Racing clubs and hobby dealers want a small, ready-built racing quadcopter that is flown by the picture from its own camera. Their pilots fly short heats round tight gates on grass. They bring their own battery packs and mend their aircraft at the field between heats. Crashes are part of the use. Spare cameras, boards and packs come from the open market, so the usual mounting patterns have to fit. A pilot should know the craft at a glance from above and be able to follow it at dusk.

It is a middle-priced product: cost matters, but not ahead of easy repair. The maker is a small workshop that builds model aircraft by hand. It stocks no carbon-fibre sheet, and its printers take only rigid plastics.

| Subject | Target or limit |
|---|---|
| Volume | 200 a year |
| Propellers | four, 3 inch (76.2 mm), 36,000 rpm at full throttle |
| Outline with propellers turning | at most 230 mm wide, 200 mm long |
| Mass without pack | at most 280 g |
| Flight pack | four cells, 14.8 V nominal, 100 g, XT60 plug |
| Full thrust | at least twice the take-off weight |
| Camera | 19 mm wide, M2 threads in its sides; set by hand from level to 40° up |
| Circuit boards | 30.5 mm square, M3 |
| Video transmitter | 25.5 mm square, M2 |
| Repair | a broken motor support is changed with the boards left in place |
| Drop | 1 m onto one corner, with pack, nothing broken |
| Weather | outdoors, dry |

The designer's answer:

**What the rotors ask for**

At the mass limit the craft takes off at 280 + 100 = 380 g, or 3.7 N. Twice that is 7.5 N, so each rotor owes 1.9 N. With a thrust coefficient of 0.13, a 76.2 mm propeller at 600 turns a second gives 0.13 × 1.2 × 600² × 0.0762⁴ = 1.9 N. That just serves at the limit, so every gram saved counts.

I estimate the propeller's torque at 0.027 N m, still to be tested. A 3,600 rpm/V motor gives 60 / (2π × 3,600) = 2.65 mN m an ampere, so full speed takes about 10 A of its 12 A peak. Its back-EMF at 36,000 rpm is 10 V, well under the pack's 14.8 V. A 2,600 rpm/V motor would draw less current, but it needs 13.8 V, and four tired cells at 3.3 V give only 13.2 V. So I buy 1407 motors at 3,600 rpm/V, complete with bearings and balanced. They are good for 0.016 N m lasting and 0.032 N m at peak. On the thrust figure above, a hover takes about 0.013 N m; full throttle, at 0.027 N m, is for bursts only. How long a burst the windings bear has to be timed on the bench. A full pack would drive the propellers past 36,000 rpm, so the flight controller caps both speed and current. Four motors at 12 A make 48 A, within the 60 A of the XT60 plug.

**Placing four discs round a narrow body**

The motors stand at x = ±51 mm, 132 mm apart in front and 118 mm behind. Front and rear discs pass with 26 mm between them. The deck, 34 mm wide there, lies between the front discs with about 11 mm to spare on each side in plan, and the video antenna lies between the rear ones. The swept outline is 208 by 178 mm. Each diagonal pair turns the opposite way to the other pair, so their torques cancel.

**Arms that come out sideways**

A one-piece cross plate has the fewest joints, but one broken corner then scraps the frame and means lifting every board. I use four separate arms, 4 mm thick, held between a 2 mm deck above and a 2 mm clamp plate below. The board stack's long screws pass through the same roots. A plain hole there would tie each arm to the stack, so each has an open notch instead. With its own two screws out and the stack screw eased, the arm slides out sideways. Its three supply wires are unsoldered at the arm, and the boards stay put.

Carbon sheet would be my first choice, but the shop has none. Aluminium has nearly twice the density of phenolic laminate. The plates and arms weigh about 62 g; in aluminium of the same thickness they would weigh 98 g and take the craft to 304 g, past the mass limit. I choose phenolic laminate for the three plates and glass-epoxy for the arms, which adds 12 g but makes them about 3.5 times as strong. The router cuts both without a mould or die; the glass needs a carbide cutter and dust extraction.

The weakest section is on the rear arm, 57 mm from the motor, where the 4.2 mm hole for a captive nut leaves 11.4 by 4 mm. Thrust of 1.9 N gives 108 N mm there over 30.4 mm³, or 3.6 MPa. Phenolic laminate, with a bending strength near 100 MPa, would break there at about 53 N. Glass-epoxy, near 350 MPa, holds to about 187 N. Flight is easy for it. A crash is another matter, and I come back to that below.

**The height of the bay**

Twelve captive nuts are pressed into the deck, since no spanner reaches under a mounted board. From the deck's top, the nuts, rubber grommets, speed controller, flight controller and screw ends fill 22 mm. The transmitter's main parts start 0.4 mm above that level, which leaves room for the coaxial leads between the boards. Those parts take 2.4 mm, its board 1.2 mm and its spacers 6 mm. The sum is 32 mm, and that sets the standoffs. The battery strap runs through the 6 mm gap under the top plate.

The standoffs are turned aluminium with M3 threads at both ends. The camera cage and the antenna mount stand 0.05 mm proud of them at each end, so the two plates nip all of them when the four top screws go in.

**Camera, nose and feet**

The camera hangs between two 3 mm plates milled from 7075. Printed plates would save machining, but these stand ahead of the lens and meet a gate early. Printed side mounts pass through them and squeeze the camera, which turns on its two M2 screws. It rests level on a post of the nose bumper. At 45° up its hood meets the top plate.

Printed guards wrap the arm tips and serve as feet. Screwing a motor down through plastic would let the joint creep loose, so each motor screw bears on an aluminium bush that stands on the arm. The guards keep the frame's lowest screw heads 0.35 mm off the floor. They shield the arm's tip, but not the motor or the propeller.

At 200 a year no mould pays, so bumper, guards, mounts and antenna holder are printed in PETG. It is stiff and passes shocks on. The antennas are therefore glued in, and the pack lies on pads of EPDM rubber. The pads are 2 mm thick, which lifts the pack above the 1.65 mm screw heads. The green top plate carries a face and a leaf, cut through it or made by the pads. A strapped pack hides much of them, so in flight the green propellers, guards and bumper have to mark the craft.

**Wires that stay out of the discs**

The speed controller sends each motor's three phases down a light board on its arm, which feeds four LEDs from them. Both battery leads are tied to the antenna mount's sleeve round the rear left standoff. A pull on the plug goes into that post and not into the solder, and the leads rise clear of the propeller. The signal leads have slack, so the top plate can be lifted before it is unplugged. No two sockets on the flight controller are alike.

**Building it**

Nuts and bushes are pressed first. The clamp plate then hangs on slack stack screws, the arms slide in, and everything is tightened. Standoffs, bumper, guards and motors follow, then the light boards, the two main boards, the cage with its camera, and the tail. The top plate goes on with its transmitter and strap. The propellers come last, after the motors' directions and the radio failsafe are checked.

**Check against the brief**

- Volume: nothing made here needs a mould or die. But 200 a year is about four craft a week, and the hours for that aren't shown: printing, milling and assembly have to be timed.
- Propellers: 3 inch is met; 36,000 rpm is to be tested.
- Outline: met, 208 by 178 mm, before the buffers for the drop are added.
- Mass: 268 g by estimate, 258 g of pieces and 10 g of wire, but with the two main boards and the four light boards counted bare. So it is met only if the parts soldered to them stay within 12 g; past that, the cage sides must be milled lighter. It is to be weighed, then once more with the buffers.
- Pack: met for voltage and plug, with 14.8 V motors and an XT60. Whether the strap holds 100 g in a crash is for the drop test to show.
- Thrust: to be tested. All four rotors should give 7.6 N against 3.6 N, or 2.1 times the weight. The strapped pack sits about 17 mm ahead of the motors' middle, which moves the balance 17 × 100 / 368 = 4.6 mm forward. The front pair carries more, so at most about 2.1 × 51 / 55.6 = 1.9 times the weight is usable in level flight. The camera, its cage and the bumper also lie ahead of the middle, so it will be less; how much less, the finished craft's balance must show. Sliding the pack back helps only in part. If the buffers use up the mass limit, all four rotors give only 2.0 times the weight. This is modest for open racing, and the need stays open. Before release the arms must be redrawn to bring the motors' middle to the measured balance, and a propeller with more thrust found within the motor's 0.032 N m.
- Camera: met, 19 mm wide on M2 screws, level to 45° where 40° is asked.
- Boards and transmitter: met, on 30.5 and 25.5 mm squares.
- Repair: met, as described, though it takes a soldering iron at the field.
- Known from above, and followed at dusk: to be tested. The pack covers much of the face, and the lights lie on top of the arms, so they show less from below. If the craft is lost to sight there, LEDs must be added under the arms.
- Drop: missed. A 1 m fall brings 0.368 × 9.81 × 1 = 3.6 J. At 53 N and about 5 mm of bend, a rear arm of phenolic laminate would store only 0.13 J. In glass-epoxy it stores about 0.56 J, at 187 N and about 6 mm. Quick arm changes soften this but do not cure it. At the full 380 g the fall brings 3.7 J, still 3.7 / 0.56 = 6.6 times what an arm takes, so sheet alone won't do. Before release the guards need bought rubber buffers that reach past the propellers, inside the outline limit. Their shape, stroke and hardness have to be worked out and drop-tested within what the boards' parts leave of the 12 g under the mass limit, at some cost in thrust. The same test must show whether the 2 mm phenolic plates hold, since they may now crack before the arm does. The model has no buffers yet.
- Weather: met for dry days. The bay and motors are open, so rain gets in.
- Cost: not costed. Bought parts, material and shop hours have to be priced before release.

One more trade-off is heat. I put the speed controller's loss at about 12 W at peak, an estimate to be tested. The propellers' wash passes beside the boards, so it relies on the air that flight drives through the open bay, and a lasting peak in still air could destroy it. The speed controller therefore senses its own temperature and eases all four motors before it is damaged. The limit is to be found on the bench in still air before release; long bursts then lose thrust.

design.py (build123d, millimetres) builds the pieces and their assembly, and ends with product, the parts list, where each made piece names the folder of its shop programs. Its other words: bodies: what moves as one, the first standing still; joins: how the copies of a body hold; joints: a tree, each at 0 in the pose drawn; holds_by: the pair that keeps a setting, or hand, or load; stops: copies that meet at the end of a range; cables: drawn only; order: each copy with the way it comes from, and how far; show: about six seconds of the product at work; yearly: how many are made in a year; spec: the ratings, loads, sizes and flows of such a product; drives: what moves each axis; tools: tool points with their payload; balances: it walks, flies, swims or balances. Part 1 of 2:

FILE: design.py
"""3-inch FPV racing quadcopter. Sizes run x forward, y to the left and z up from the floor, amid the motors."""
import math

from build123d import *


# ---- Levels
ARM_Z, ARM_T, PLATE_T, BAY_H = 4, 4, 2, 32
CLAMP_Z = ARM_Z - PLATE_T
ARM_TOP = ARM_Z + ARM_T
DECK_TOP = ARM_TOP + PLATE_T
ROOF_Z = DECK_TOP + BAY_H
ROOF_TOP = ROOF_Z + PLATE_T
M2_HOLE, M3_HOLE, ARM_HOLE, NUT_HOLE = 2.3, 3.3, 3.2, 4.2
NUT_D, NUT_H, NUT_SHANK, NUT_TEETH, NUT_BITE = 5.6, 1.5, 1.5, 12, 0.04  # M3 broaching nut; its teeth bite deeper than drawn
PROUD = 0.05  # cage and antenna mount stand so far proud of the standoffs at each end, so that the plates clamp them
PRINT_LAYER, PRINT_PLAY = 0.2, 0.2  # the play is on each side
M2_PRINTED, M3_PRINTED, AERIAL_STEM = 2 + 2 * PRINT_PLAY, 3 + 2 * PRINT_PLAY, 1.9

# ---- Rotors: place, turn of the arm's tip, side (1: as drawn, -1: mirrored), hand (1: anticlockwise from above), blade angle
FRONT_MOTOR, REAR_MOTOR, REAR_TIP_TURN, REAR_LOBE_TURN = (51, 66), (-51, -59), 138, 148
ROTORS = {
    "front right": ((FRONT_MOTOR[0], -FRONT_MOTOR[1]), 0, -1, 1, 75),
    "front left": (FRONT_MOTOR, 0, 1, -1, -4),
    "rear left": ((REAR_MOTOR[0], -REAR_MOTOR[1]), REAR_TIP_TURN, -1, 1, 44),
    "rear right": (REAR_MOTOR, REAR_TIP_TURN, 1, -1, 35),
}

# ---- Board stack and posts
STACK_X, STACK_PITCH = 16.5, 30.5
STACK_HOLES = [(STACK_X + a * STACK_PITCH / 2, b * STACK_PITCH / 2) for a in (1, -1) for b in (-1, 1)]
FRONT_POST, REAR_POST = (43.4, 12.8), (-12.5, 16.3)
POST_D, POST_WAIST, POST_END, POST_CONE, POST_THREAD = 6, 4.5, 7.5, 1.5, 8

# ---- Arms. Outlines are corners (x, y, radius); the tip is drawn about its motor
TIP = [(9.3, -11, 6), (16, -17.5, 0.6), (20.3, -4.5, 28), (13.7, 8.3, 2), (6, 7, 5), (-0.4, 9.4, 2), (-2.4, 13, 3.4), (-8.7, 9.9, 3.4), (-7, 6.3, 2)]
FRONT_LOBE = [(-10, 3.4, 5), (-9.4, -0.7, 2), (-12.8, -2.3, 3.2), (-9.9, -8.4, 3.2)]
TIP_WINDOW = [(7.7, 1.2, 3.6), (7.7, -11.4, 4.2), (15.3, -11.4, 2.4), (15, 1.2, 3.6)]
MOTOR_PCD, SLOT_OUT, SLOT_ANGLE, SHAFT_RELIEF = 12, 9.3, 26, 7
FRONT_RUN, REAR_RUN = ((43, 41.5), 64, 13), ((-14.5, -32.8), 221, 15.6)  # straight part: its middle, heading and width
ROOT_GAP = 0.05
FRONT_ARM_SCREWS, REAR_ARM_SCREW, BRACE_SCREW = [(22, 12), (25, 4.5)], (8.5, 6), (-3.5, 27.5)
CLAMP_HALF = [(36.5, 4, 3), (37.5, 20, 5), (27, 21, 4), (18, 16.5, 7), (-2.5, 34.5, 4), (-9.5, 27.3, 4), (-3, 18, 5), (-3, 9, 3), (3, 3, 3)]

# ---- Lower deck
DECK_HALF = [(69, 0, 14), (73.3, 10, 0.9), (76.3, 10, 0.9), (76.3, 13.7, 0.9), (74, 13.7, 0.9), (74, 17, 1), (38, 17, 6), (32, 20.3, 4.5), (26, 17, 6),
             (7, 17, 6), (1, 20.3, 4.5), (-5.5, 17.5, 4), (-13, 22, 4), (-19, 17, 4), (-19, 8, 8), (-21, 0, 8)]
DECK_WINDOW = (63, 0, 10.5, 9)
DECK_VENT_D, DECK_WIRE_HOLE = 8, (44, 0)
BUMPER_SCREW = (50.5, 5)
TIE_SLOT_L, TIE_SLOT_W = 4.6, 1.8

# ---- Top plate
ROOF_HALF = [(60.3, 0, 30), (62.7, 10.2, 0.4), (55.2, 10.2, 0), (55.2, 13.4, 0), (57.7, 13.4, 0.4), (55.7, 16.7, 1), (31.5, 16.7, 2), (29.5, 15.4, 2),
             (-4, 15.4, 8), (-10.5, 20, 4), (-16.5, 19.5, 3.4), (-16, 13, 3), (-11.5, 0, 20)]
TEETH, TOOTH_PITCH, TOOTH_GAP, TOOTH_ROOT = 7, 2.9, 0.9, 57
NOSE_HALF = [(42.7, 0, 0.8), (49.5, 3.9, 0.9), (48.9, 0, 2)]
LEAF_HALF = [(8.8, 0, 0.45), (16, 2.7, 20), (22.8, 2, 0.2), (17.6, 5, 10), (15.6, 10.6, 0.45), (21.4, 8, 12), (24.5, 4.2, 0.2), (23.6, 8, 8), (25.4, 12.4, 0.45),
             (27.4, 8.5, 8), (27.6, 5.2, 0.2), (31, 9.8, 0.45), (30.8, 5, 6), (29.8, 2.4, 0.2), (33.3, 4.4, 0.45), (31, 0.55, 0.3), (35.6, 0.55, 0.5)]
EYE = [(38, -0.2, 2), (42.6, 4, 5), (41.4, 9, 6), (39.6, 13, 6), (35, 17.4, 3.5), (31, 15, 2.5), (32.6, 8, 14)]
LEAF_PAD_HALF = [(8.3, 0, 0.6), (5, 2.2, 0.5), (5.9, 4.7, 0.6), (3.2, 4.6, 0.5), (3.9, 7.4, 0.6), (1.2, 6.8, 0.5), (0, 9.2, 0.8), (-3.6, 7.4, 1.5),
                 (-3.6, 5, 0.8), (-6.5, 3, 2), (-7, 0, 3)]
PAD_T = 2
VTX_PITCH = 25.5
VTX_HOLES = [(STACK_X + a * VTX_PITCH / 2, b * VTX_PITCH / 2) for a in (1, -1) for b in (-1, 1)]

# ---- Camera cage; its outline is (x, z, radius)
CAGE_Y, CAGE_T, TAB_PLAY, TAB_LEAD, SLOT_RELIEF, TAB_RELIEF = 10.3, 3, 0.1, 0.4, 0.45, 0.85
TOP_TAB, FOOT_TABS, ARCH_X = (47.3, 52.7), [(50.5, 55.5), (62, 70)], 55.3
CAGE_FLOOR, CAGE_ROOF = DECK_TOP - PROUD, ROOF_Z + PROUD
CAGE_FRONT = [(60, ROOF_TOP + 0.2, 6), (69, 38.5, 22), (73, 30, 0.3), (70.4, 28, 1.6), (74.5, 25.8, 0.3), (71.2, 22.8, 1.9), (75.3, 20.3, 0.3), (71.6, 17.3, 1.9),
              (75.6, 14.6, 0.3), (73, CAGE_FLOOR, 0.5)]
CAGE_BACK = [(48, CAGE_FLOOR, 0.5), (54, 18, 3), (46.7, 32, 10), (46.7, CAGE_ROOF, 0)]
CAGE_SLOT = [(61.6, 38.6, 0.9), (68, 33.5, 14), (70, 22.6, 0.9), (68, 23, 0.9), (65.6, 31.6, 14), (60.6, 37, 0.9)]
PIVOT_X, PIVOT_Z, MOUNT_LEAN, MOUNT_SCREW = 58.5, 28, 22, 8
MOUNT_L, MOUNT_W, MOUNT_T, MOUNT_PLUG, MOUNT_RECESS, MOUNT_GRIP, MOUNT_EDGE = 27, 11.6, 2, 9.6, 0.8, 1.5, 0.4
HEAD_RECESS, VENT_R, VENT_W, VENT_ARC = 4.2, 4.3, 0.9, 36
CAMERA_W, CAMERA_BACK, CAMERA_FRONT, HOOD_FRONT, HOOD_W, HOOD_H = 19, 6.5, 5, 13.5, 12.5, 16
CAMERA_TILT, TILT_MOST = 17, 45  # at its steepest the hood meets the top plate

# ---- Nose bumper and arm guards
BUMPER_HALF = [(72.5, 0, 7), (79.6, 7, 0), (79.2, 9, 3), (81.8, 15, 5), (77, 19.8, 4), (72.3, 18.8, 0), (72.3, 14.5, 1), (52, 14.5, 2), (46.8, 8, 3)]
BUMPER_Z, BUMPER_TOP, RIM_ROUND = 4.4, 13.4, 1.2
AERIAL_X, AERIAL_GROOVE, AERIAL_BEND = 55, AERIAL_STEM + 2 * PRINT_PLAY, 5
CAMERA_REST = (66.8, 2.4, 4)  # its middle, length and width; the level camera lies on it
GUARD_SOLE = [(8, 6.6, 0), (1, 8.3, 2), (-5.1, 10.4, 3.9), (-10.4, -5.1, 3.9), (3, -10, 4), (9.5, -10.5, 2)]
GUARD = [(10.9, -15.2, 0), (17, -22.4, 1.4), (23.3, -5, 31), (15.4, 11.4, 4.5), (8.5, 10, 0), *GUARD_SOLE]
GUARD_FOOT = [(10.9, -13.4, 0), (15.6, -19, 1.2), (20.1, -5, 27), (13.6, 8.4, 3), (8.5, 7.6, 0), *GUARD_SOLE]
GUARD_BEVEL, GUARD_TOP, GUARD_PAD_TOP = 3.3, 8.4, 9.6
GUARD_WEB, GUARD_POCKET, GUARD_DRAIN = 1.2, 6.2, 3
BUSH_SEAT, BUSH_BORE, BUSH_FLANGE, BUSH_FLANGE_T, BUSH_PRESS, BUSH_LEAD = 4.5, 2.2, 5.8, 0.4, 0.04, 0.2  # the seat is reamed
BUSH_D, BUSH_L = BUSH_SEAT + BUSH_PRESS, GUARD_WEB + BUSH_FLANGE_T

# ---- Antenna mount
SLEEVES = [(10.2, DECK_TOP - PROUD, 16.5), (9.4, 16.5, 22), (8.6, 29, ROOF_Z + PROUD)]  # diameter, from z, to z
RIBS, RIB_R, RIB_BITE, RIB_LEAD = 3, 0.6, 0.04, 1  # crush ribs in the sleeves
WALL_X, WALL_T, WALL_W = -19.9, 4.4, 30
WHIP, WHIP_HOLDER, WHIP_Z, WHIP_BORE = (-21.2, 15.4), 4.8, (27, 41), AERIAL_STEM + 2 * PRINT_PLAY
WHIP_SLIT = 1.4  # the lead goes in sideways, so that its plug need not pass the bore
HEAD_TOP, HEAD_RISE, HEAD_D, HEAD_L, HEAD_PROUD = (-47, 38.5), 24, 14, 13, 5
CUP_D, CUP_L, CUP_CONE, TUBE_D, TUBE_BORE, TUBE_L = 18.4, 9, 7, 10, 6, 32

# ---- Motor 1407, bought complete and balanced; heights from the arm's top
BASE_D, BASE_T, SCALLOP_R, SCALLOP_AT = 17.5, 2.8, 3.6, 9
SEAT_D, TUBE_OD, TUBE_TOP, JOURNAL_D, JOURNAL_PLAY = 8.4, 7.2, 12.7, 3, 0.06
STATOR_D, STATOR_H, STATOR_Z, STATOR_TEETH = 14, 7, 5, 9
AIR_GAP, MAGNETS, MAGNET_ARC = 0.25, 12, 24
BELL_D, RING_ID, RING_Z, RING_TOP = 18.5, 17, 3.6, 13.2
BELL_ID, BELL_ROOF, BELL_RIM, BELL_TOP, BELL_SEAT = 15.4, 13.6, 14.4, 16.5, 10
SPOKES, SPOKE_W, WINDOW_R, WINDOW_CORNER = 6, 1.4, (4.7, 7.6), 0.85
SHAFT_D, SHAFT_TOP, SHAFT_END, SHAFT_BORE, SHAFT_BORE_L, THREAD_Z, THREAD_PITCH = 5, 31, -1.8, 2.5, 9, 21, 0.8
PROPELLER_SEAT, STEP_D, CLIP_D, CLIP_T, END_PLAY = 4.98, 3.9, 6, 0.9, 0.05

# ---- Propeller 3 x 2.8 x 3, bought. Blade rows: radius, leading and trailing edge across, their heights, thickness
HUB_D, HUB_H, HUB_BORE, HUB_DRAFT, BLADES, CAMBER, TRAILING_EDGE = 11, 6, 5, 0.6, 3, 0.04, 0.25
BLADE = [(4, 3, -3, 4.9, 1.1, 2), (7, 5.2, -4.5, 5.3, 0.8, 1.6), (11, 6.7, -5.1, 5.5, 0.7, 1.3), (16, 7.2, -4.8, 5.4, 0.7, 1.1), (22, 7.1, -3.7, 4.9, 0.7, 0.95),
         (28, 6.6, -2.5, 4.1, 0.7, 0.8), (32.5, 5.8, -1.6, 3.3, 0.7, 0.7), (35.5, 4.9, -1, 2.6, 0.7, 0.6), (37.2, 3.7, -0.7, 2, 0.7, 0.5), (38.1, 1.6, -0.5, 1.3, 0.7, 0.4)]
AEROFOIL = [(0.03, 0.45), (0.12, 0.8), (0.3, 1), (0.65, 0.75)]  # share of the chord from the nose, share of the thickness

# ---- Boards
BOARD_T, GROMMET_HOLE, GROMMET_D, GROMMET_LONG, GROMMET_SHORT = 1.6, 4, 6, 4.2, 2.5
ESC_Z = DECK_TOP + NUT_H + GROMMET_SHORT
FC_Z = ESC_Z + BOARD_T + 2 * GROMMET_LONG
ESC_HALF = [(19.5, 19.5, 3), (-19.5, 19.5, 3), (-19.5, 9.5, 1), (-24, 9.5, 1.5)]
FC_HALF = [(19, 19, 3), (11.5, 19, 1.5), (10, 17.5, 1.5), (-10, 17.5, 1.5), (-11.5, 19, 1.5), (-19, 19, 3)]
PHASE_PITCH, PHASE_Y, BATTERY_PAD, BATTERY_HOLE = 4, 17.6, (-20.5, 6.2), 2.5
HARNESS_IN, CAMERA_SOCKET_Y, VTX_SOCKET_Y, RECEIVER_SOCKET_Y = 3.3, -5.5, 6, -5  # JST SH sockets
SH_MOUTH, SH_L, SH_H, SIGNAL_D = 2.8, 2, 2.9, 0.7  # JST SH: the socket's mouth from its middle, the plug's length outside it and its height, the wire
SOLDER_D, SOLDER_H = 3, 2.2
LED_BOARD_L, LED_BOARD_W, LED_BOARD_T, LED_TAPE_T, LED_PHASE_PITCH = 30, 10, 1, 0.5, 3.2
LED_FIRST, LED_PITCH, LEDS, PHASE_END = 8.1, 4.6, 4, 2.6
LED_PLACES = {"front": ((35.8, 22.2), 67), "rear": ((-13.6, 28.7), 132)}  # inner end and heading, on the left side
SHRINK_L, SHRINK_ON, SHRINK_WALL, WIRE_D, LEAD_D, BATTERY_LEAD_D = 7, 5.5, 0.45, 1.7, 1.2, 3.2
NECK_L, NECK_W, NECK_H, NECK_ASIDE = 5, 6.4, 2.1, 2.6  # the outer sleeve narrows over the motor's leads
TIE_W, TIE_T, COAX_D = 2.5, 1, 1.1
POST_TIE_Z, POST_TIE_TURN, TIED_LEAD = 23.3, 235, (5.3, 335)  # the lead's distance and bearing from the standoff
LEAD_TIE_Z, TIED_PAIR = 35.8, [(5.95, 107), (5.95, 75)]  # the red and the black battery lead from the rear left standoff
SPACER_H, VTX_T = 6, 1.2  # two layers of the strap pass over the transmitter
RECEIVER_L, RECEIVER_W, RECEIVER_T, RECEIVER_Z, COAX_PLUG = 11, 18, 3, 35.5, (3, 3, 2, 1.4)  # U.FL: up, across, diameter, height
CAPACITOR_X, CAPACITOR_D, CAPACITOR_L, CAPACITOR_LEADS = -8.5, 10, 16, 5
CAPACITOR_Z, CAPACITOR_TIE_X, CUSHION = ESC_Z + BOARD_T + 0.35, -12.5, (10, 6, 1.5)
PLUG_AT, PLUG_TURN, PLUG_DIP, PLUG_ROLL = (0, 35, 49), 20, 46, -60
PLUG_L, PLUG_MOUTH, PLUG_PITCH, SHEATH_L, SHEATH_SOCKET = 16, 8, 7.2, 8, 4  # XT60

# ---- Battery strap: it runs like a belt round these circles (y, z, radius; minus: clockwise), measured between webbing and fastener tape
STRAP_X, STRAP_W, STRIPE_W, WEBBING_T, STRIPE_T, TAPE_T, HOOK_T = 19.4, 16, 8.5, 1, 0.3, 2, 1.5
UNDER = ROOF_Z - STRIPE_T - WEBBING_T
BUCKLE_AT, BUCKLE_LEAN, BUCKLE_W, BUCKLE_H, BUCKLE_WIRE, BUCKLE_R = (31, 51), 68, 20, 15, 2, 2
EYE_BEND, WRAP = (16, UNDER + 12, 12), (-3.5, 59, 21.2)  # the eye's tail lies round the first, the hook tape on the loop tape round the second
STRAP = [(*EYE_BEND[:2], EYE_BEND[2] + TAPE_T), (*BUCKLE_AT, TAPE_T / 2), (*EYE_BEND[:2], -EYE_BEND[2]), (-16, UNDER + 7.5, -7.5), (*WRAP[:2], -WRAP[2]), (1, 66, -13.5), (28, 66, 9.5),
         (36, 64.5, 4), (7, 51, 34), (*WRAP[:2], WRAP[2] + TAPE_T + HOOK_T)]
STRAP_START, STRAP_END, STRAP_TAIL, WEBBING_END, TAB_END, TAB_R, SEAM_START, HOOK_START = 13, 230, 2, 1.5, 10, 6, 1.5, 3
THREAD_D, SEAM_L, EYE_SEAMS, TAB_SEAM = 0.4, 14, (-50, -68), 136  # the cross seams' bearings round those two circles

LOW = (Align.CENTER, Align.CENTER, Align.MIN)


# ---- Outlines
def polar(r, angle, about=(0, 0)):
    return about[0] + r * math.cos(math.radians(angle)), about[1] + r * math.sin(math.radians(angle))


def moved(corners, to, turn=0):
    c, s = polar(1, turn)
    return [(to[0] + x * c - y * s, to[1] + x * s + y * c, *rest) for x, y, *rest in corners]


def both_sides(half):
    return half + [(x, -y, r) for x, y, r in reversed(half) if y]


def pair(point):
    return [(point[0], -point[1]), point]


def outline(corners):
    """A face from corners (x, y, radius). Two radii that want more than their edge's length share it."""
    points, count = [Vector(x, y) for x, y, _ in corners], len(corners)
    ways = [((points[k - 1] - p).normalized(), (points[(k + 1) % count] - p).normalized()) for k, p in enumerate(points)]
    halves = [math.radians(a.get_angle(b)) / 2 for a, b in ways]
    wants = [c[2] / math.tan(h) for c, h in zip(corners, halves)]
    shares = [min(1, (points[k] - points[k - 1]).length / max(wants[k] + wants[k - 1], 1e-9)) for k in range(count)]
    cuts = [w * min(shares[k], shares[(k + 1) % count]) for k, w in enumerate(wants)]
    edges = []
    for k, (p, (a, b), h, cut) in enumerate(zip(points, ways, halves, cuts)):
        last = points[k - 1] + ways[k - 1][1] * cuts[k - 1]
        if (p + a * cut - last).length > 1e-6:
            edges.append(Edge.make_line(last, p + a * cut))
        if cut > 1e-6:
            edges.append(Edge.make_three_point_arc(p + a * cut, p + (a + b).normalized() * cut * (1 - math.sin(h)) / math.cos(h), p + b * cut))
    face = Face(Wire(edges))
    return face if face.normal_at().Z > 0 else -face


def grown(face, by):
    wider = Face(face.outer_wire().offset_2d(by))
    return wider if wider.normal_at().Z > 0 else -wider


def run_edge(run, along, side, radius):
    """A corner on one edge of an arm's straight part."""
    middle, heading, width = run
    return moved([(along, side * width / 2, radius)], middle, heading)[0]


def motor_holes(radius=MOTOR_PCD / 2):
    return [polar(radius, SLOT_ANGLE + 90 * k) for k in range(4)]


def tab_slot(start, end, side):
    """The slot for a tab of the cage, with a relief in each corner."""
    length, width, inset = end - start + 2 * TAB_PLAY, CAGE_T + 2 * TAB_PLAY, 0.65 * SLOT_RELIEF
    with BuildSketch(mode=Mode.PRIVATE) as slot:
        with Locations(((start + end) / 2, side * (CAGE_Y + CAGE_T / 2))):
            Rectangle(length, width)
            with GridLocations(length - 2 * inset, width - 2 * inset, 2, 2):
                Circle(SLOT_RELIEF)
    return slot.sketch


def notch(hole, first, last):
    """An arm's open notch round a stack screw, from its mouth's first corner to its last; each is (side, y)."""
    (x, y), w = hole, M3_HOLE / 2
    end = y + math.copysign(w, y)
    return [(x + first[0] * w, first[1], 1), (x + first[0] * w, end, w), (x + last[0] * w, end, w), (x + last[0] * w, last[1], 1)]


def belt(circles, more=0.0):
    """The face inside a belt round circles (x, y, radius), which are listed anticlockwise."""
    normals = [math.degrees(math.atan2(y1 - y0, x1 - x0) - math.acos((r0 - r1) / math.hypot(x1 - x0, y1 - y0))) for (x0, y0, r0), (x1, y1, r1) in zip(circles, circles[1:] + circles[:1])]
    arcs = [Edge.make_three_point_arc(*[polar(r + more, normals[k - 1] + (normals[k] - normals[k - 1]) % 360 * n / 2, (x, y)) for n in range(3)]) for k, (x, y, r) in enumerate(circles)]
    return Face(Wire([edge for k, arc in enumerate(arcs) for edge in (Edge.make_line(arcs[k - 1] @ 1, arc @ 0), arc)]))


def turned(profile):
    """A body of revolution about z from corners (radius, z)."""
    return Solid.revolve(Face(Wire.make_polygon([(r, 0, z) for r, z in profile])), 360, Axis.Z)


DECK_NUTS = [p for q in (*FRONT_ARM_SCREWS, REAR_ARM_SCREW) for p in pair(q)]
POSTS = pair(FRONT_POST) + pair(REAR_POST)


def arm(corners, motor, turn, screws, nuts):
    with BuildPart() as part:
        with BuildSketch():
            add(outline(corners))
            add(outline(moved(TIP_WINDOW, motor, turn)), mode=Mode.SUBTRACT)
            with Locations(Location(motor, turn)):
                Circle(SHAFT_RELIEF / 2, mode=Mode.SUBTRACT)
                with PolarLocations((MOTOR_PCD / 2 + SLOT_OUT) / 2, 4, SLOT_ANGLE):
                    SlotCenterToCenter(SLOT_OUT - MOTOR_PCD / 2, M2_HOLE, mode=Mode.SUBTRACT)
        extrude(amount=ARM_T)
        for points, d in ((screws, ARM_HOLE), (nuts, NUT_HOLE)):
            if points:
                with Locations(*points):
                    Hole(d / 2)
    return part.part


def make_front_arm():
    """It slides in sideways between deck and clamp plate, until its root meets the other arms' roots; the stack stays on."""
    root = [(29, 26.5, 25), (STACK_X + ROOT_GAP, 16.5, 2), (STACK_X + ROOT_GAP, ROOT_GAP, 1), *notch(STACK_HOLES[1], (-1, ROOT_GAP), (1, 3)), (36.6, 3, 1.5), (38.6, 14, 10), (42, 21, 10)]
    corners = [*root, run_edge(FRONT_RUN, -8, -1, 20), run_edge(FRONT_RUN, 8, -1, 20), *moved(TIP + FRONT_LOBE, FRONT_MOTOR), (42.2, 57.2, 2),
               run_edge(FRONT_RUN, 9, 1, 14), run_edge(FRONT_RUN, -5, 1, 20)]
    return arm(corners, FRONT_MOTOR, 0, FRONT_ARM_SCREWS, [])


def make_rear_arm():
    root = [(STACK_X - ROOT_GAP, -16.3, 2), (STACK_X - ROOT_GAP, -ROOT_GAP, 1), *notch(STACK_HOLES[2], (1, -ROOT_GAP), (-1, -4)), (-3, -8, 5)]
    corners = [*root, run_edge(REAR_RUN, -18, -1, 5), run_edge(REAR_RUN, 14, -1, 40), (-42, -42.6, 20), *moved(TIP[:5], REAR_MOTOR, REAR_TIP_TURN),
               *moved(TIP[5:], REAR_MOTOR, REAR_LOBE_TURN), (-43.5, -66, 3), run_edge(REAR_RUN, 40, 1, 3), run_edge(REAR_RUN, -28, 1, 0)]
    return arm(corners, REAR_MOTOR, REAR_TIP_TURN, pair(REAR_ARM_SCREW)[:1], pair(BRACE_SCREW)[:1])


def make_clamp_plate():
    with BuildPart() as part:
        with BuildSketch():
            add(outline(both_sides(CLAMP_HALF)))
            with Locations((STACK_X, 0)):
                Circle(DECK_VENT_D / 2, mode=Mode.SUBTRACT)
        extrude(amount=PLATE_T)
        with Locations(*DECK_NUTS, *STACK_HOLES, *pair(BRACE_SCREW)):
            Hole(ARM_HOLE / 2)
    return part.part


def make_deck():
    with BuildPart() as part:
        with BuildSketch():
            add(outline(both_sides(DECK_HALF)))
            with Locations(DECK_WINDOW[:2]):
                RectangleRounded(*DECK_WINDOW[2:], 2.5, mode=Mode.SUBTRACT)
            with Locations((STACK_X, 0)):
                Circle(DECK_VENT_D / 2, mode=Mode.SUBTRACT)
            for tab in FOOT_TABS:
                for side in (-1, 1):
                    add(tab_slot(*tab, side), mode=Mode.SUBTRACT)
            with Locations(*pair((CAPACITOR_TIE_X, (CAPACITOR_D + TIE_SLOT_W) / 2))):
                SlotOverall(TIE_SLOT_L, TIE_SLOT_W, mode=Mode.SUBTRACT)
        extrude(amount=PLATE_T)
        with Locations(*POSTS):
            Hole(M3_HOLE / 2)
        with Locations(*DECK_NUTS, *STACK_HOLES, *pair(BUMPER_SCREW), DECK_WIRE_HOLE):
            Hole(NUT_HOLE / 2)
    return part.part


def make_top_plate():
    with BuildPart() as part:
        with BuildSketch():
            add(outline(both_sides(ROOF_HALF)))
            for half in (NOSE_HALF, LEAF_HALF):
                add(outline(both_sides(half)), mode=Mode.SUBTRACT)
            with Locations((TOOTH_ROOT + 5, 0)):
                with GridLocations(0, TOOTH_PITCH, 1, TEETH):
                    SlotOverall(10, TOOTH_GAP, mode=Mode.SUBTRACT)
            for side in (-1, 1):
                add(tab_slot(*TOP_TAB, side), mode=Mode.SUBTRACT)
                add(tab_slot(ARCH_X, ARCH_X + 10, side), mode=Mode.SUBTRACT)
        extrude(amount=PLATE_T)
        with Locations(*POSTS):
            Hole(M3_HOLE / 2)
        with Locations(*VTX_HOLES):
            Hole(M2_HOLE / 2)
    return part.part


POST_PROFILE = [(POST_D / 2 - 0.3, 0), (POST_D / 2, 0.3), (POST_D / 2, POST_END), (POST_WAIST / 2, POST_END + POST_CONE)]


def make_standoff():
    bore = [(0, POST_THREAD + 2.5), (1.25, POST_THREAD + 2.05), (1.25, POST_THREAD), (1.5, POST_THREAD), (1.5, 0)]
    with BuildPart() as part:
        add(turned(bore + POST_PROFILE + [(r, BAY_H - z) for r, z in reversed(bore + POST_PROFILE)]))
    return part.part


MOUNT_SCREWS = [polar(way * MOUNT_SCREW, 90 + MOUNT_LEAN, (PIVOT_X, PIVOT_Z)) for way in (1, -1)]


def make_cage_side():
    """Drawn flat: the sketch's y is the height. The top plate bears on the flat shoulder between its tab and its arch."""
    feet = [corner for start, end in reversed(FOOT_TABS) for corner in ((end, CAGE_FLOOR, 0), (end, ARM_TOP + 0.2, TAB_LEAD), (start, ARM_TOP + 0.2, TAB_LEAD), (start, CAGE_FLOOR, 0))]
    crown = [(TOP_TAB[0], CAGE_ROOF, 0), (TOP_TAB[0], ROOF_TOP + 0.2, 0.3), (TOP_TAB[1], ROOF_TOP + 0.2, 0.3), (TOP_TAB[1], CAGE_ROOF, 0), (ARCH_X, CAGE_ROOF, 0), (ARCH_X, ROOF_TOP + 0.2, 0.3)]
    inset = 0.65 * TAB_RELIEF
    reliefs = [(x + way * inset, CAGE_FLOOR - inset) for tab in FOOT_TABS for x, way in zip(tab, (-1, 1))]
    reliefs += [(TOP_TAB[0] - inset, CAGE_ROOF + inset), (TOP_TAB[1] + inset, CAGE_ROOF + inset), (ARCH_X, CAGE_ROOF + TAB_RELIEF)]
    with BuildPart() as part:
        with BuildSketch():
            add(outline(CAGE_FRONT + feet + CAGE_BACK + crown))
            add(outline(CAGE_SLOT), mode=Mode.SUBTRACT)
            with Locations(*reliefs):
                Circle(TAB_RELIEF, mode=Mode.SUBTRACT)
        extrude(amount=CAGE_T)
        with Locations((PIVOT_X, PIVOT_Z)):
            Hole(MOUNT_PLUG / 2 + PRINT_PLAY)
        with Locations(*MOUNT_SCREWS):
            Hole(1)  # M2
    return part.part


MOUNT_DEPTH = MOUNT_T + CAGE_Y + CAGE_T - CAMERA_W / 2


def make_camera_mount():
    """Its outer face lies on z = 0; the plug passes through the cage and bears on the camera."""
    with BuildPart() as part:
        with BuildSketch():
            SlotOverall(MOUNT_L, MOUNT_W)
        extrude(amount=MOUNT_T)
        chamfer(part.edges().group_by(Axis.Z)[0], MOUNT_EDGE)
        Cylinder(MOUNT_PLUG / 2, MOUNT_DEPTH, align=LOW)
        chamfer(part.edges().group_by(Axis.Z)[-1], MOUNT_EDGE)
        with Locations(Plane.XY.rotated((180, 0, 0))):
            CounterBoreHole(M2_PRINTED / 2, HEAD_RECESS / 2, MOUNT_DEPTH - MOUNT_GRIP)
            with GridLocations(2 * MOUNT_SCREW, 0, 2, 1):
                CounterBoreHole(M2_PRINTED / 2, HEAD_RECESS / 2, MOUNT_RECESS)
        with BuildSketch():
            for turn in (0, 180):
                SlotArc(Edge.make_circle(VENT_R - 0.3, start_angle=turn - VENT_ARC / 2, end_angle=turn + VENT_ARC / 2), VENT_W)
        extrude(amount=MOUNT_T - MOUNT_RECESS, mode=Mode.SUBTRACT)
    return part.part


def make_bumper():
    with BuildPart() as part:
        with BuildSketch(Plane.XY.offset(BUMPER_Z)):
            add(outline(both_sides(BUMPER_HALF)))
        extrude(amount=BUMPER_TOP - BUMPER_Z)
        fillet(part.edges().group_by(Axis.Z)[-1], 0.8)
        with BuildSketch(Plane.XY.offset(ARM_TOP)):
            add(grown(outline(both_sides(DECK_HALF)), PRINT_PLAY))
        extrude(amount=BUMPER_TOP, mode=Mode.SUBTRACT)
        with BuildSketch(Plane.XY.offset(ARM_TOP)):  # way for the front antenna
            w = AERIAL_GROOVE / 2
            add(outline([(AERIAL_X + w, -16, 0), (AERIAL_X + w, w, AERIAL_BEND + w), (45, w, 0), (45, -w, 0), (AERIAL_X - w, -w, AERIAL_BEND - w), (AERIAL_X - w, -16, 0)]))
        extrude(amount=-AERIAL_GROOVE, mode=Mode.SUBTRACT)
        with BuildSketch(Plane.XY.offset(ARM_TOP)):
            with Locations((CAMERA_REST[0], 0)):
                RectangleRounded(*CAMERA_REST[1:], 0.8)
        extrude(amount=PIVOT_Z - HOOD_H / 2 - ARM_TOP)
        with Locations(*pair(BUMPER_SCREW)):
            Hole(M3_PRINTED / 2)
    return part.part


def make_guard():
    """The rim wraps the arm's crescent and the pad rises through its window. The craft stands on the sole, in which the motor screws lie sunk."""
    span = BUSH_SEAT + PRINT_PLAY / 2
    with BuildPart() as part:
        for z, corners in ((0, GUARD_FOOT), (GUARD_BEVEL, GUARD)):
            with BuildSketch(Plane.XY.offset(z)):
                add(outline(corners))
        loft(ruled=True)
        extrude(part.faces().sort_by(Axis.Z)[-1], amount=GUARD_TOP - GUARD_BEVEL)
        fillet(part.edges().group_by(Axis.Z)[-1].filter_by(lambda e: e.center().X > 11), RIM_ROUND)
        with BuildSketch(Plane.XY.offset(ARM_Z)):
            add(grown(outline([(1.5, -20, 0), *TIP[:5], (-0.4, 12, 0), (-14, 12, 0), (-14, -20, 0)]), PRINT_PLAY))
        extrude(amount=GUARD_TOP, mode=Mode.SUBTRACT)
        with BuildSketch(Plane.XY.offset(ARM_Z)):
            add(grown(outline(TIP_WINDOW), -PRINT_PLAY))
        extrude(amount=GUARD_PAD_TOP - ARM_Z)
        fillet(part.edges().group_by(Axis.Z)[-1], RIM_ROUND)
        Hole(GUARD_DRAIN / 2)
        with Locations(*[Location((x, y, 0), (180, 0, 0)) for x, y in motor_holes()]):
            CounterBoreHole(BUSH_SEAT / 2, GUARD_POCKET / 2, ARM_Z - GUARD_WEB)
        for layer, length in enumerate((GUARD_POCKET + 2, span)):  # each pocket's roof prints as two pairs of bridges
            with BuildSketch(Plane.XY.offset(ARM_Z - GUARD_WEB + layer * PRINT_LAYER)):
                with Locations(*motor_holes()):
                    RectangleRounded(length, span, 1)
                    Circle(GUARD_POCKET / 2, mode=Mode.INTERSECT)
            extrude(amount=PRINT_LAYER, mode=Mode.SUBTRACT)
    return part.part


def make_guard_mirrored():
    return mirror(make_guard(), Plane.XZ)


BUSH = [(BUSH_FLANGE / 2, 0), (BUSH_FLANGE / 2, BUSH_FLANGE_T), (BUSH_D / 2, BUSH_FLANGE_T), (BUSH_D / 2, BUSH_L - BUSH_LEAD), (BUSH_D / 2 - BUSH_LEAD / 2, BUSH_L)]


def make_guard_bush():
    """It takes a motor screw's force from the head to the arm, past the plastic; its flange holds the guard."""
    with BuildPart() as part:
        add(turned([(0, 0), *BUSH, (0, BUSH_L)]))
        Hole(BUSH_BORE / 2)
    return part.part


def pad(corners):
    """It grips the flight pack."""
    with BuildPart() as part:
        with BuildSketch():
            add(outline(corners))
        extrude(amount=PAD_T)
    return part.part


def make_eye_pad():
    return pad(EYE)


def make_leaf_pad():
    return pad(both_sides(LEAF_PAD_HALF))


ANTENNA = Location((HEAD_TOP[0], 0, HEAD_TOP[1]), (0, HEAD_RISE - 90, 0))  # the head's top, with z along the antenna
LEAD_BUNDLE = [(0, 0, SLEEVES[-1][0] / 2), *[(*polar(*lead), BATTERY_LEAD_D / 2 + 0.03) for lead in reversed(TIED_PAIR)]]  # about the rear left standoff


def make_antenna_mount():
    mouth, floor, foot = -HEAD_PROUD, -HEAD_L, SLEEVES[0][1]
    with BuildPart() as part:
        with Locations((WALL_X + WALL_T / 2, 0, foot)):
            Box(WALL_T, WALL_W, ROOF_Z - PRINT_PLAY - foot, align=LOW)
        for d, low, high in SLEEVES:
            with Locations(*[(x, y, low) for x, y in pair(REAR_POST)]):
                add(turned([(0, 0), (d / 2 - 0.8, 0), (d / 2, 0.8), (d / 2, high - low - 0.4), (d / 2 - 0.4, high - low), (0, high - low)]))
        with BuildSketch(Plane.XY.offset(WHIP_Z[0])):
            with Locations(*[(x + 2, y) for x, y in pair(WHIP)]):
                SlotCenterToCenter(4, WHIP_HOLDER)
        extrude(amount=WHIP_Z[1] - WHIP_Z[0])
        with Locations(ANTENNA):
            add(turned([(0, mouth), (CUP_D / 2 - 0.8, mouth), (CUP_D / 2, mouth - 0.8), (CUP_D / 2, mouth - CUP_L),
                        (TUBE_D / 2, mouth - CUP_L - CUP_CONE), (TUBE_D / 2, -TUBE_L), (0, -TUBE_L)]))
            add(turned([(0, 0), (HEAD_D / 2 + PRINT_PLAY, 0), (HEAD_D / 2 + PRINT_PLAY, floor), (TUBE_BORE / 2 + 1, floor), (TUBE_BORE / 2, floor - 1),
                        (TUBE_BORE / 2, -TUBE_L - 6), (0, -TUBE_L - 6)]), mode=Mode.SUBTRACT)
        with BuildSketch(Plane.YZ.offset(WALL_X - 1)):  # arch over the capacitor
            with Locations((0, CAPACITOR_Z - 5)):
                SlotCenterToCenter(10, CAPACITOR_D + 1, rotation=90)
        extrude(amount=WALL_T + 2, mode=Mode.SUBTRACT)
        with Locations(*pair(REAR_POST)):
            Hole(POST_D / 2 + PRINT_PLAY)
        for low, high in ((foot, DECK_TOP + POST_END), (ROOF_Z - POST_END, ROOF_Z)):
            with Locations(*[(x, y, low) for x, y in pair(REAR_POST)]):
                with PolarLocations(POST_D / 2 - RIB_BITE + RIB_R, RIBS):
                    add(turned([(0, 0), (RIB_R / 2, 0), (RIB_R, RIB_LEAD), (RIB_R, high - low - RIB_LEAD), (0, high - low - RIB_LEAD / 2)]))
        with BuildSketch(Plane.XY.offset(LEAD_TIE_Z - PRINT_PLAY)):  # way for the battery leads' tie
            with Locations(REAR_POST):
                add(belt(LEAD_BUNDLE, TIE_T + 2 * PRINT_PLAY))
                Circle(LEAD_BUNDLE[0][2], mode=Mode.SUBTRACT)
        extrude(amount=TIE_W + 3 * PRINT_PLAY, mode=Mode.SUBTRACT)
        with BuildSketch(Plane.XY.offset(WHIP_Z[0])):
            with Locations(*pair(WHIP)):
                Circle(WHIP_BORE / 2)
                Rectangle(WHIP_HOLDER, WHIP_SLIT, align=(Align.MAX, Align.CENTER))
        extrude(amount=WHIP_Z[1] - WHIP_Z[0], mode=Mode.SUBTRACT)
    return part.part


# ---- Motor
def make_motor_base():
    r = BASE_D / 2
    with BuildPart() as part:
        add(turned([(0, 0), (r - 0.3, 0), (r, 0.3), (r, BASE_T - 0.5), (r - 0.5, BASE_T), (SEAT_D / 2, BASE_T),
                    (SEAT_D / 2, STATOR_Z), (TUBE_OD / 2, STATOR_Z), (TUBE_OD / 2, TUBE_TOP), (0, TUBE_TOP)]))
        Hole((JOURNAL_D + JOURNAL_PLAY) / 2)
        with PolarLocations(SCALLOP_AT, 4, SLOT_ANGLE + 45):
            Hole(SCALLOP_R)
        with Locations(*motor_holes()):
            Hole(1)  # M2 on a 12 mm circle
    return part.part


def bell_window():
    with BuildSketch(mode=Mode.PRIVATE) as ring:
        Circle(WINDOW_R[1])
        Circle(WINDOW_R[0], mode=Mode.SUBTRACT)
        with PolarLocations(WINDOW_R[1], SPOKES):
            Rectangle(WINDOW_R[1], SPOKE_W, mode=Mode.SUBTRACT)
        fillet(ring.vertices(), WINDOW_CORNER)
    return ring.sketch


def make_bell():
    r, bore, spigot = BELL_D / 2, SHAFT_D / 2, STATOR_Z + STATOR_H
    with BuildPart() as part:
        add(turned([(bore, BELL_ROOF), (BELL_ID / 2, BELL_ROOF), (BELL_ID / 2, spigot), (RING_ID / 2, spigot), (RING_ID / 2, RING_TOP), (r, RING_TOP),
                    (r, BELL_RIM), (r - 0.6, BELL_RIM + 0.6), (BELL_SEAT / 2 + 0.3, BELL_TOP - 0.3), (BELL_SEAT / 2, BELL_TOP), (bore, BELL_TOP)]))
        extrude(bell_window(), amount=BELL_TOP, mode=Mode.SUBTRACT)
    return part.part


def make_flux_ring():
    """With its magnets, whose poles alternate."""
    inner, outer = STATOR_D / 2 + AIR_GAP, RING_ID / 2
    with BuildPart() as magnet:
        with BuildSketch(Plane.XZ):
            with Locations(((inner + outer) / 2, STATOR_Z + STATOR_H / 2)):
                Rectangle(outer - inner, STATOR_H)
        revolve(axis=Axis.Z, revolution_arc=MAGNET_ARC)
    with BuildPart() as part:
        add(turned([(outer, RING_Z), (BELL_D / 2, RING_Z), (BELL_D / 2, RING_TOP), (outer, RING_TOP)]))
        with PolarLocations(0, MAGNETS):
            add(magnet.part)
    return part.part


def make_shaft():
    """With the shim and the clip under the motor's base."""
    journal, r, seat, clip = JOURNAL_D / 2, SHAFT_D / 2, PROPELLER_SEAT / 2, -END_PLAY - CLIP_T
    with BuildPart() as part:
        add(turned([(0, SHAFT_END), (journal - 0.3, SHAFT_END), (journal, SHAFT_END + 0.3), (journal, clip), (CLIP_D / 2, clip), (CLIP_D / 2, -END_PLAY), (journal, -END_PLAY),
                    (journal, TUBE_TOP), (STEP_D / 2, TUBE_TOP), (STEP_D / 2, BELL_ROOF), (r, BELL_ROOF), (r, BELL_TOP), (seat, BELL_TOP), (seat, THREAD_Z), (r, THREAD_Z),
                    (r, SHAFT_TOP - 0.5), (r - 0.5, SHAFT_TOP), (SHAFT_BORE / 2, SHAFT_TOP), (SHAFT_BORE / 2, SHAFT_TOP - SHAFT_BORE_L), (0, SHAFT_TOP - SHAFT_BORE_L - 0.45)]))
    return part.part


def make_stator_core():
    with BuildPart() as part:
        with BuildSketch(Plane.XY.offset(STATOR_Z)):
            Circle(STATOR_D / 2)
            Circle(STATOR_D / 2 - 0.55, mode=Mode.SUBTRACT)
            with PolarLocations(STATOR_D / 2, STATOR_TEETH, 180 / STATOR_TEETH):
                Rectangle(2, 1.3, mode=Mode.SUBTRACT)
            with PolarLocations(5.3, STATOR_TEETH):
                Rectangle(2.7, 1.5)
            Circle(4.4)
            Circle(TUBE_OD / 2, mode=Mode.SUBTRACT)
        extrude(amount=STATOR_H)
    return part.part


def make_winding():
    with BuildPart() as coil:
        with BuildSketch(Plane.YZ.offset(4.5)):
            with Locations((0, STATOR_Z + STATOR_H / 2)):
                RectangleRounded(3.1, STATOR_H + 2.2, 1.1)
                Rectangle(1.5, STATOR_H, mode=Mode.SUBTRACT)
        extrude(amount=1.7)
    with BuildPart() as part:
        with PolarLocations(0, STATOR_TEETH):
            add(coil.part)
        add(turned([(4.7, STATOR_Z - 1.3), (5.7, STATOR_Z - 1.3), (5.7, STATOR_Z - 0.6), (4.7, STATOR_Z - 0.6)]))
    return part.part


# ---- Propeller
def blade_section(row):
    """An aerofoil with a round nose, on a cambered line from the leading to the trailing edge."""
    r, lead, trail, lead_z, trail_z, thickness = row
    nose, chord = Vector(r, lead, lead_z), Vector(0, trail - lead, trail_z - lead_z)
    up = chord.normalized().cross(Vector(1, 0, 0))
    halves = [(t, share * thickness / 2) for t, share in AEROFOIL] + [(1, TRAILING_EDGE / 2)]
    back, face = ([nose + chord * t + up * (4 * CAMBER * (lead - trail) * t * (1 - t) + side * half) for t, half in halves] for side in (1, -1))
    return Face(Wire([Edge.make_spline([*reversed(back), nose, *face]), Edge.make_line(face[-1], back[-1])]))


def make_propeller_ccw():
    with BuildPart() as blade:
        loft([blade_section(row) for row in BLADE])
    with BuildPart() as part:
        Cone(HUB_D / 2, HUB_D / 2 - HUB_H * math.tan(math.radians(HUB_DRAFT)), HUB_H, align=LOW)
        with PolarLocations(0, BLADES):
            add(blade.part)
        Hole(HUB_BORE / 2)  # M5 propeller shaft
    return part.part


def make_propeller_cw():
    return mirror(make_propeller_ccw(), Plane.XZ)


# ---- Boards
def stack_board(half):
    with BuildPart() as part:
        with BuildSketch():
            add(outline(both_sides(half)))
        extrude(amount=BOARD_T)
        with GridLocations(STACK_PITCH, STACK_PITCH, 2, 2):  # 30.5 mm stack pattern
            Hole(GROMMET_HOLE / 2)
    return part.part


def make_speed_controller():
    with BuildPart() as part:
        add(stack_board(ESC_HALF))
        with Locations(*pair(BATTERY_PAD)):  # 14 AWG leads
            Hole(BATTERY_HOLE / 2)
    return part.part


def make_flight_controller():
    return stack_board(FC_HALF)


LED_BOARD = [(0, -LED_BOARD_W / 2, 1), (LED_BOARD_L, -LED_BOARD_W / 2, 1), (LED_BOARD_L, LED_BOARD_W / 2, 1), (0, LED_BOARD_W / 2, 1)]


def make_led_board():
    with BuildPart() as part:
        with BuildSketch():
            add(outline(LED_BOARD))
        extrude(amount=LED_BOARD_T)
    return part.part


# ---- Strap
def strap_run(first, lead, last, stop=len(STRAP)):
    """Start, heading and steps (straight, turn, radius) of the strap, from lead after circle number first - 1 to last after circle number stop - 1."""
    headings, lengths = [], []
    for (y0, z0, r0), (y1, z1, r1) in zip(STRAP, STRAP[1:]):
        apart = math.hypot(y1 - y0, z1 - z0)
        headings.append(math.degrees(math.atan2(z1 - z0, y1 - y0) - math.asin((r1 - r0) / apart)))
        lengths.append(math.sqrt(apart ** 2 - (r1 - r0) ** 2))
    headings, lengths = [STRAP_START, *headings, STRAP_END], [STRAP_TAIL, *lengths]
    lengths[first] -= lead
    steps = [(lengths[k], math.copysign((headings[k + 1] - headings[k]) * math.copysign(1, r) % 360, r), r) for k, (_, _, r) in enumerate(STRAP)]
    start = polar(-lengths[first], headings[first], polar(STRAP[first][2], headings[first] - 90, STRAP[first][:2]))
    return start, headings[first], steps[first:stop] + [(last, 0, 0)]


def strap_layer(run, left, thickness, width):
    """One layer of the strap, from left to left + thickness beside its run."""
    sides = []
    for shift in (left, left + thickness):
        (here, heading, steps), edges = run, []
        for straight, turn, radius in steps:
            there = polar(straight, heading, here)
            edges.append(Edge.make_line(polar(shift, heading + 90, here), polar(shift, heading + 90, there)))
            centre = polar(radius, heading + 90, there)
            if turn:
                edges.append(Edge.make_three_point_arc(*[polar(radius - shift, heading - 90 + turn * k / 2, centre) for k in range(3)]))
            heading += turn
            here = polar(radius, heading - 90, centre)
        sides.append(edges)
    ends = [Edge.make_line(sides[0][0] @ 0, sides[1][0] @ 0), Edge.make_line(sides[0][-1] @ 1, sides[1][-1] @ 1)]
    with BuildPart() as part:
        with BuildSketch(Plane.YZ):
            add(Face(Wire(sides[0] + sides[1] + ends)))
        extrude(amount=width / 2, both=True)
    return part.part


WEBBING = (strap_run(0, 0, WEBBING_END), -WEBBING_T, WEBBING_T, STRAP_W)
STRIPE = (strap_run(2, SEAM_START, WEBBING_END), -WEBBING_T - STRIPE_T, STRIPE_T, STRIPE_W)
FASTENER = (strap_run(2, SEAM_START, HOOK_START, stop=8), 0, TAPE_T, STRAP_W)
HOOKS = (strap_run(8, HOOK_START, TAB_END), 0, HOOK_T, STRAP_W)


def make_webbing():
    return strap_layer(*WEBBING)


def make_reflective_tape():
    return strap_layer(*STRIPE)


def make_fastener_tape():
    """The loop side of the hook-and-loop fastener, from inside the eye to beyond the buckle."""
    return strap_layer(*FASTENER)


def make_hook_tape():
    """The hook side, on the strap's tail. It is doubled back on the loop tape and grips it; pulled tight, over its whole length."""
    with BuildPart() as part:
        add(strap_layer(*HOOKS))
        fillet(part.edges().filter_by(lambda e: abs(e.length - HOOK_T) < 1e-3).sort_by(Axis.Y)[:2], TAB_R)
    return part.part


# ---- Bought parts
def make_buckle():
    """A closed, welded ring; the sewn-in bar lies along x."""
    x = BUCKLE_W / 2
    with BuildPart() as part:
        with BuildLine() as path:
            FilletPolyline((-x, 0), (x, 0), (x, BUCKLE_H), (-x, BUCKLE_H), radius=BUCKLE_R, close=True)
        with BuildSketch(Plane(path.line @ 0, z_dir=path.line % 0)):
            Circle(BUCKLE_WIRE / 2)
        sweep(path=path.line)
    return part.part


def make_ring(bore, outside, height):
    with BuildPart() as part:
        Cylinder(outside / 2, height, align=LOW)
        Hole(bore / 2)
    return part.part


def make_screw(d, length, head, height, key, button=True):
    r = head / 2
    with BuildPart() as part:
        with BuildSketch(Plane.XZ):
            with BuildLine():
                Polyline((0, height), (0, -length), (0.38 * d, -length), (d / 2, 0.12 * d - length), (d / 2, 0), (r, 0), (r, 0.25 if button else height - 0.2))
                if button:
                    RadiusArc((r, 0.25), (0.65 * key, height), -0.85 * r)
                    Line((0.65 * key, height), (0, height))
                else:
                    Polyline((r, height - 0.2), (r - 0.2, height), (0, height))
            make_face()
        revolve(axis=Axis.Z)
        with BuildSketch(Plane.XY.offset(height)):
            RegularPolygon(key / 2, 6, major_radius=False)
        extrude(amount=-0.6 * height, mode=Mode.SUBTRACT)
    return part.part


def make_nut(d, flats, height):
    corner = flats / math.sqrt(3)
    with BuildPart() as part:
        with BuildSketch():
            RegularPolygon(flats / 2, 6, major_radius=False)
        extrude(amount=height)
        add(turned([(d / 2, 0), (flats / 2, 0), (corner + 0.1, 0.1 * d), (corner + 0.1, height - 0.1 * d), (flats / 2, height), (d / 2, height)]), mode=Mode.INTERSECT)
    return part.part


def make_propeller_nut():
    with BuildPart() as part:
        add(make_nut(SHAFT_D, 8, 3.6))
        add(turned([(2.5, 0), (5.5, 0), (5.5, 0.7), (3.9, 1.5), (3.8, 4.3), (3.2, 5), (2.5, 5)]))
    return part.part


def make_press_nut():
    """The knurled shank broaches its own splines in the laminate."""
    with BuildPart() as part:
        with BuildSketch():
            Circle(NUT_HOLE / 2 - 0.1)
            with PolarLocations(NUT_HOLE / 2 + NUT_BITE - 0.3, NUT_TEETH):
                Circle(0.3)
        extrude(amount=-NUT_SHANK)
        Cylinder(NUT_D / 2, NUT_H, align=LOW)
        Hole(1.5)  # M3
    return part.part


def make_grommet():
    """The board lies on z = 0; the long end points up."""
    r, waist, top = GROMMET_D / 2, GROMMET_HOLE / 2, BOARD_T + GROMMET_LONG
    with BuildPart() as part:
        add(turned([(1.5, -GROMMET_SHORT), (r - 0.4, -GROMMET_SHORT), (r, 0.4 - GROMMET_SHORT), (r, 0), (waist, 0), (waist, BOARD_T), (r, BOARD_T), (r, top), (1.5, top)]))
    return part.part

def make_camera():
    """It looks along x and turns about y."""
    with BuildPart() as part:
        with BuildSketch(Plane.YZ.offset(-CAMERA_BACK)):
            RectangleRounded(CAMERA_W, CAMERA_W, 2.5)  # 19 mm micro camera
        extrude(amount=CAMERA_BACK + CAMERA_FRONT)
        chamfer(part.edges().group_by(Axis.X)[-1], 1)
        with BuildSketch(Plane.YZ.offset(CAMERA_FRONT)):
            RectangleRounded(HOOD_W + 2.5, HOOD_H, 5)
        with BuildSketch(Plane.YZ.offset(HOOD_FRONT)):
            RectangleRounded(HOOD_W, HOOD_H, 3)
        loft()
        for depth, less in ((0.8, 2), (1.5, 4)):
            with BuildSketch(Plane.YZ.offset(HOOD_FRONT)):
                RectangleRounded(HOOD_W - less * 0.75, HOOD_H - less, 2 + less / 2)
            extrude(amount=-depth, mode=Mode.SUBTRACT)
        with BuildSketch(Plane.YZ.offset(HOOD_FRONT)):
            Circle(4)
        extrude(amount=-3.5, mode=Mode.SUBTRACT)
        with Locations(Plane.XZ.offset(CAMERA_W / 2), Plane.XZ.rotated((0, 0, 180)).offset(CAMERA_W / 2)):
            Hole(1, 3.5)  # M2; the brass inserts are drawn as one with the case
        with Locations((-CAMERA_BACK - 1, CAMERA_SOCKET_Y, -5)):  # JST SH socket
            Box(2, 5, 3)
    return part.part


def make_lens():
    with BuildPart() as part:
        add(turned([(0, 0), (4, 0), (4, 1.7), (3.2, 1.7), (3, 1.3), (2.2, 1.3), (1.5, 1.75), (0.8, 1.95), (0, 2)]))
    return part.part


def make_video_transmitter():
    with BuildPart() as part:
        with BuildSketch():
            RectangleRounded(VTX_PITCH + 4.5, VTX_PITCH + 4.5, 2)
        extrude(amount=VTX_T)
        with GridLocations(VTX_PITCH, VTX_PITCH, 2, 2):  # 25.5 mm pattern
            Hole(M2_HOLE / 2)
        with Locations((0, 0, -1.2)):
            Box(19, 19, 2.4)
        with Locations((-12.5, 0, -1)):
            Box(4, 3.4, 2)
        with Locations((12.5, VTX_SOCKET_Y, -SH_H / 2)):  # JST SH socket
            Box(4, 6, SH_H)
    return part.part


def make_receiver():
    with BuildPart() as part:
        Box(RECEIVER_L, RECEIVER_W, RECEIVER_T, align=LOW)
        fillet(part.edges().filter_by(Axis.Y), 1)
        with Locations(*[(-x, y, RECEIVER_T) for x, y in pair(COAX_PLUG[:2])]):  # the antennas' U.FL plugs on their sockets
            Cylinder(COAX_PLUG[2] / 2, COAX_PLUG[3], align=LOW)
    return part.part


def make_signal_plug(ways):
    """JST SH: what stands out of the socket, along x from its mouth."""
    with BuildPart() as part:
        with BuildSketch(Plane.YZ):
            Rectangle(ways + 2, SH_H)
            with GridLocations(1, 0, ways, 1):
                Circle(SIGNAL_D / 2 + 0.05, mode=Mode.SUBTRACT)
        extrude(amount=SH_L)
    return part.part


def make_solder_joint():
    """The bead of solder over a phase wire's end."""
    with BuildPart() as part:
        Cylinder(SOLDER_D / 2, SOLDER_H, align=LOW)
        fillet(part.edges().group_by(Axis.Z)[-1], SOLDER_D / 2 - 0.1)
    return part.part


def make_cushion():
    """Drawn as the capacitor squeezes it."""
    with BuildPart() as part:
        Box(*CUSHION, align=LOW)
        with Locations((0, 0, CAPACITOR_Z - DECK_TOP)):
            Cylinder(CAPACITOR_D / 2, CAPACITOR_L, rotation=(0, 90, 0), mode=Mode.SUBTRACT)
    return part.part


def make_tape(length, width):
    with BuildPart() as part:
        Box(length, width, LED_TAPE_T, align=LOW)
    return part.part


def make_video_antenna():
    with BuildPart() as part:
        add(turned([(0, 0), (HEAD_D / 2, 0), (HEAD_D / 2, -HEAD_L), (2.6, -HEAD_L), (2, -HEAD_L - 4), (2, -TUBE_L + 2), (0, -TUBE_L + 2)]))
        fillet(part.edges().group_by(Axis.Z)[-1], 1)
    return part.part


def make_receiver_antenna():
    with BuildPart() as part:
        add(turned([(0, -5), (AERIAL_STEM / 2, -5), (AERIAL_STEM / 2, 3), (1.45, 4), (1.45, 11.5), (0, 11.5)]))
        fillet(part.edges().group_by(Axis.Z)[-1], 1.2)
    return part.part


def make_capacitor():
    """Its leads point along x."""
    with BuildPart() as part:
        with BuildSketch(Plane.YZ):
            Circle(CAPACITOR_D / 2)
        extrude(amount=-CAPACITOR_L)
        fillet(part.edges().filter_by(GeomType.CIRCLE), 0.6)
        with BuildSketch(Plane.YZ):
            with GridLocations(CAPACITOR_LEADS, 0, 2, 1):
                Circle(0.35)
        extrude(amount=4.5)
    return part.part


def make_plug_body():
    """XT60, mating toward x. Plus lies on the square side, toward -z; minus on the chamfered side."""
    with BuildPart() as part:
        with BuildSketch(Plane.YZ):
            add(outline([(-4, -7.75, 0.6), (4, -7.75, 0.6), (4, 5, 0.6), (1.4, 7.75, 0.6), (-1.4, 7.75, 0.6), (-4, 5, 0.6)]))
        extrude(amount=PLUG_L)
        with BuildSketch(Plane.YZ.offset(PLUG_L)):
            add(outline([(-3.3, -7.05, 0.3), (3.3, -7.05, 0.3), (3.3, 4.7, 0.3), (1.1, 7.05, 0.3), (-1.1, 7.05, 0.3), (-3.3, 4.7, 0.3)]))
            with GridLocations(0, PLUG_PITCH, 1, 2):
                Circle(1.75, mode=Mode.SUBTRACT)
        extrude(amount=-PLUG_MOUTH, mode=Mode.SUBTRACT)
    return part.part


def make_plug_sheath():
    with BuildPart() as part:
        with BuildSketch(Plane.YZ):
            RectangleRounded(8, 15.5, 1.5)
        with BuildSketch(Plane.YZ.offset(-SHEATH_L)):
            RectangleRounded(7, 13.5, 2.5)
        loft()
        with BuildSketch(Plane.YZ.offset(-SHEATH_L)):
            with GridLocations(0, PLUG_PITCH, 1, 2):
                Circle(1.8)
        extrude(amount=SHEATH_SOCKET, mode=Mode.SUBTRACT)
    return part.part


SHRINK_H = LED_BOARD_T + WIRE_D + 0.2


def sleeve_room(width=LED_BOARD_W + 0.1, height=SHRINK_H, aside=0.0):
    return outline([(aside - width / 2, 0, 0), (aside + width / 2, 0, 0), (aside + width / 2, height, height / 2), (aside - width / 2, height, height / 2)])


def make_shrink_sleeve():
    """It lies round the end of an LED board, whose underside is z = 0, and round the three wires on it."""
    with BuildPart() as part:
        with BuildSketch(Plane.YZ):
            add(grown(sleeve_room(), SHRINK_WALL))
            add(sleeve_room(), mode=Mode.SUBTRACT)
        extrude(amount=SHRINK_L)
    return part.part


def make_lead_sleeve():
    """The sleeve at the board's outer end runs on over the motor's leads."""
    ends = ((SHRINK_L, sleeve_room()), (SHRINK_L + NECK_L, sleeve_room(NECK_W, NECK_H, NECK_ASIDE)))
    with BuildPart() as part:
        add(make_shrink_sleeve())
        for wall, mode in ((SHRINK_WALL, Mode.ADD), (0, Mode.SUBTRACT)):
            for x, room in ends:
                with BuildSketch(Plane.YZ.offset(x)):
                    add(grown(room, wall) if wall else room)
            loft(ruled=True, mode=mode)
    return part.part


def make_lead_sleeve_mirrored():
    return mirror(make_lead_sleeve(), Plane.XZ)


def make_cable_tie(width, rise, shoulder, head_side):
    """It lies across x round an arm, whose top is z = 0; rise is the height of what it holds down."""
    half = width / 2
    room = outline([(-half, -ARM_T, 0), (half, -ARM_T, 0), (half, 0, 0), (shoulder[1], rise, 1), (shoulder[0], rise, 1), (-half, 0, 0)])
    with BuildPart() as part:
        with BuildSketch(Plane.YZ):
            add(grown(room, TIE_T))
            add(room, mode=Mode.SUBTRACT)
        extrude(amount=TIE_W / 2, both=True)
        with Locations((0, head_side * (half + 1.7), -1.2)):
            Box(4.4, 3, 3.8)
        fillet(part.edges().filter_by(lambda e: head_side * e.center().Y > half + 3.1), 0.7)
    return part.part


def tie_round(circles, turn):
    """A tie round upright things; its head lies against the first, at the bearing turn."""
    with BuildPart() as part:
        with BuildSketch():
            add(belt(circles, TIE_T))
            add(belt(circles), mode=Mode.SUBTRACT)
        extrude(amount=TIE_W, dir=(0, 0, 1))
        with Locations(Location((*polar(circles[0][2] + 2, turn), TIE_W / 2), (0, 0, turn))):
            Box(3, 3.8, 4.4)
    return part.part


def make_post_tie():
    """It goes round the standoff's waist and draws the rear antenna's lead against the sleeves."""
    return tie_round([(0, 0, POST_WAIST / 2), (*polar(*TIED_LEAD), COAX_D / 2 + 0.05)], POST_TIE_TURN)


def make_lead_tie():
    """It clamps both battery leads to the antenna mount's sleeve: a pull on the plug goes into the standoff, and they leave upward, away from the propeller."""
    return tie_round(LEAD_BUNDLE, 0)
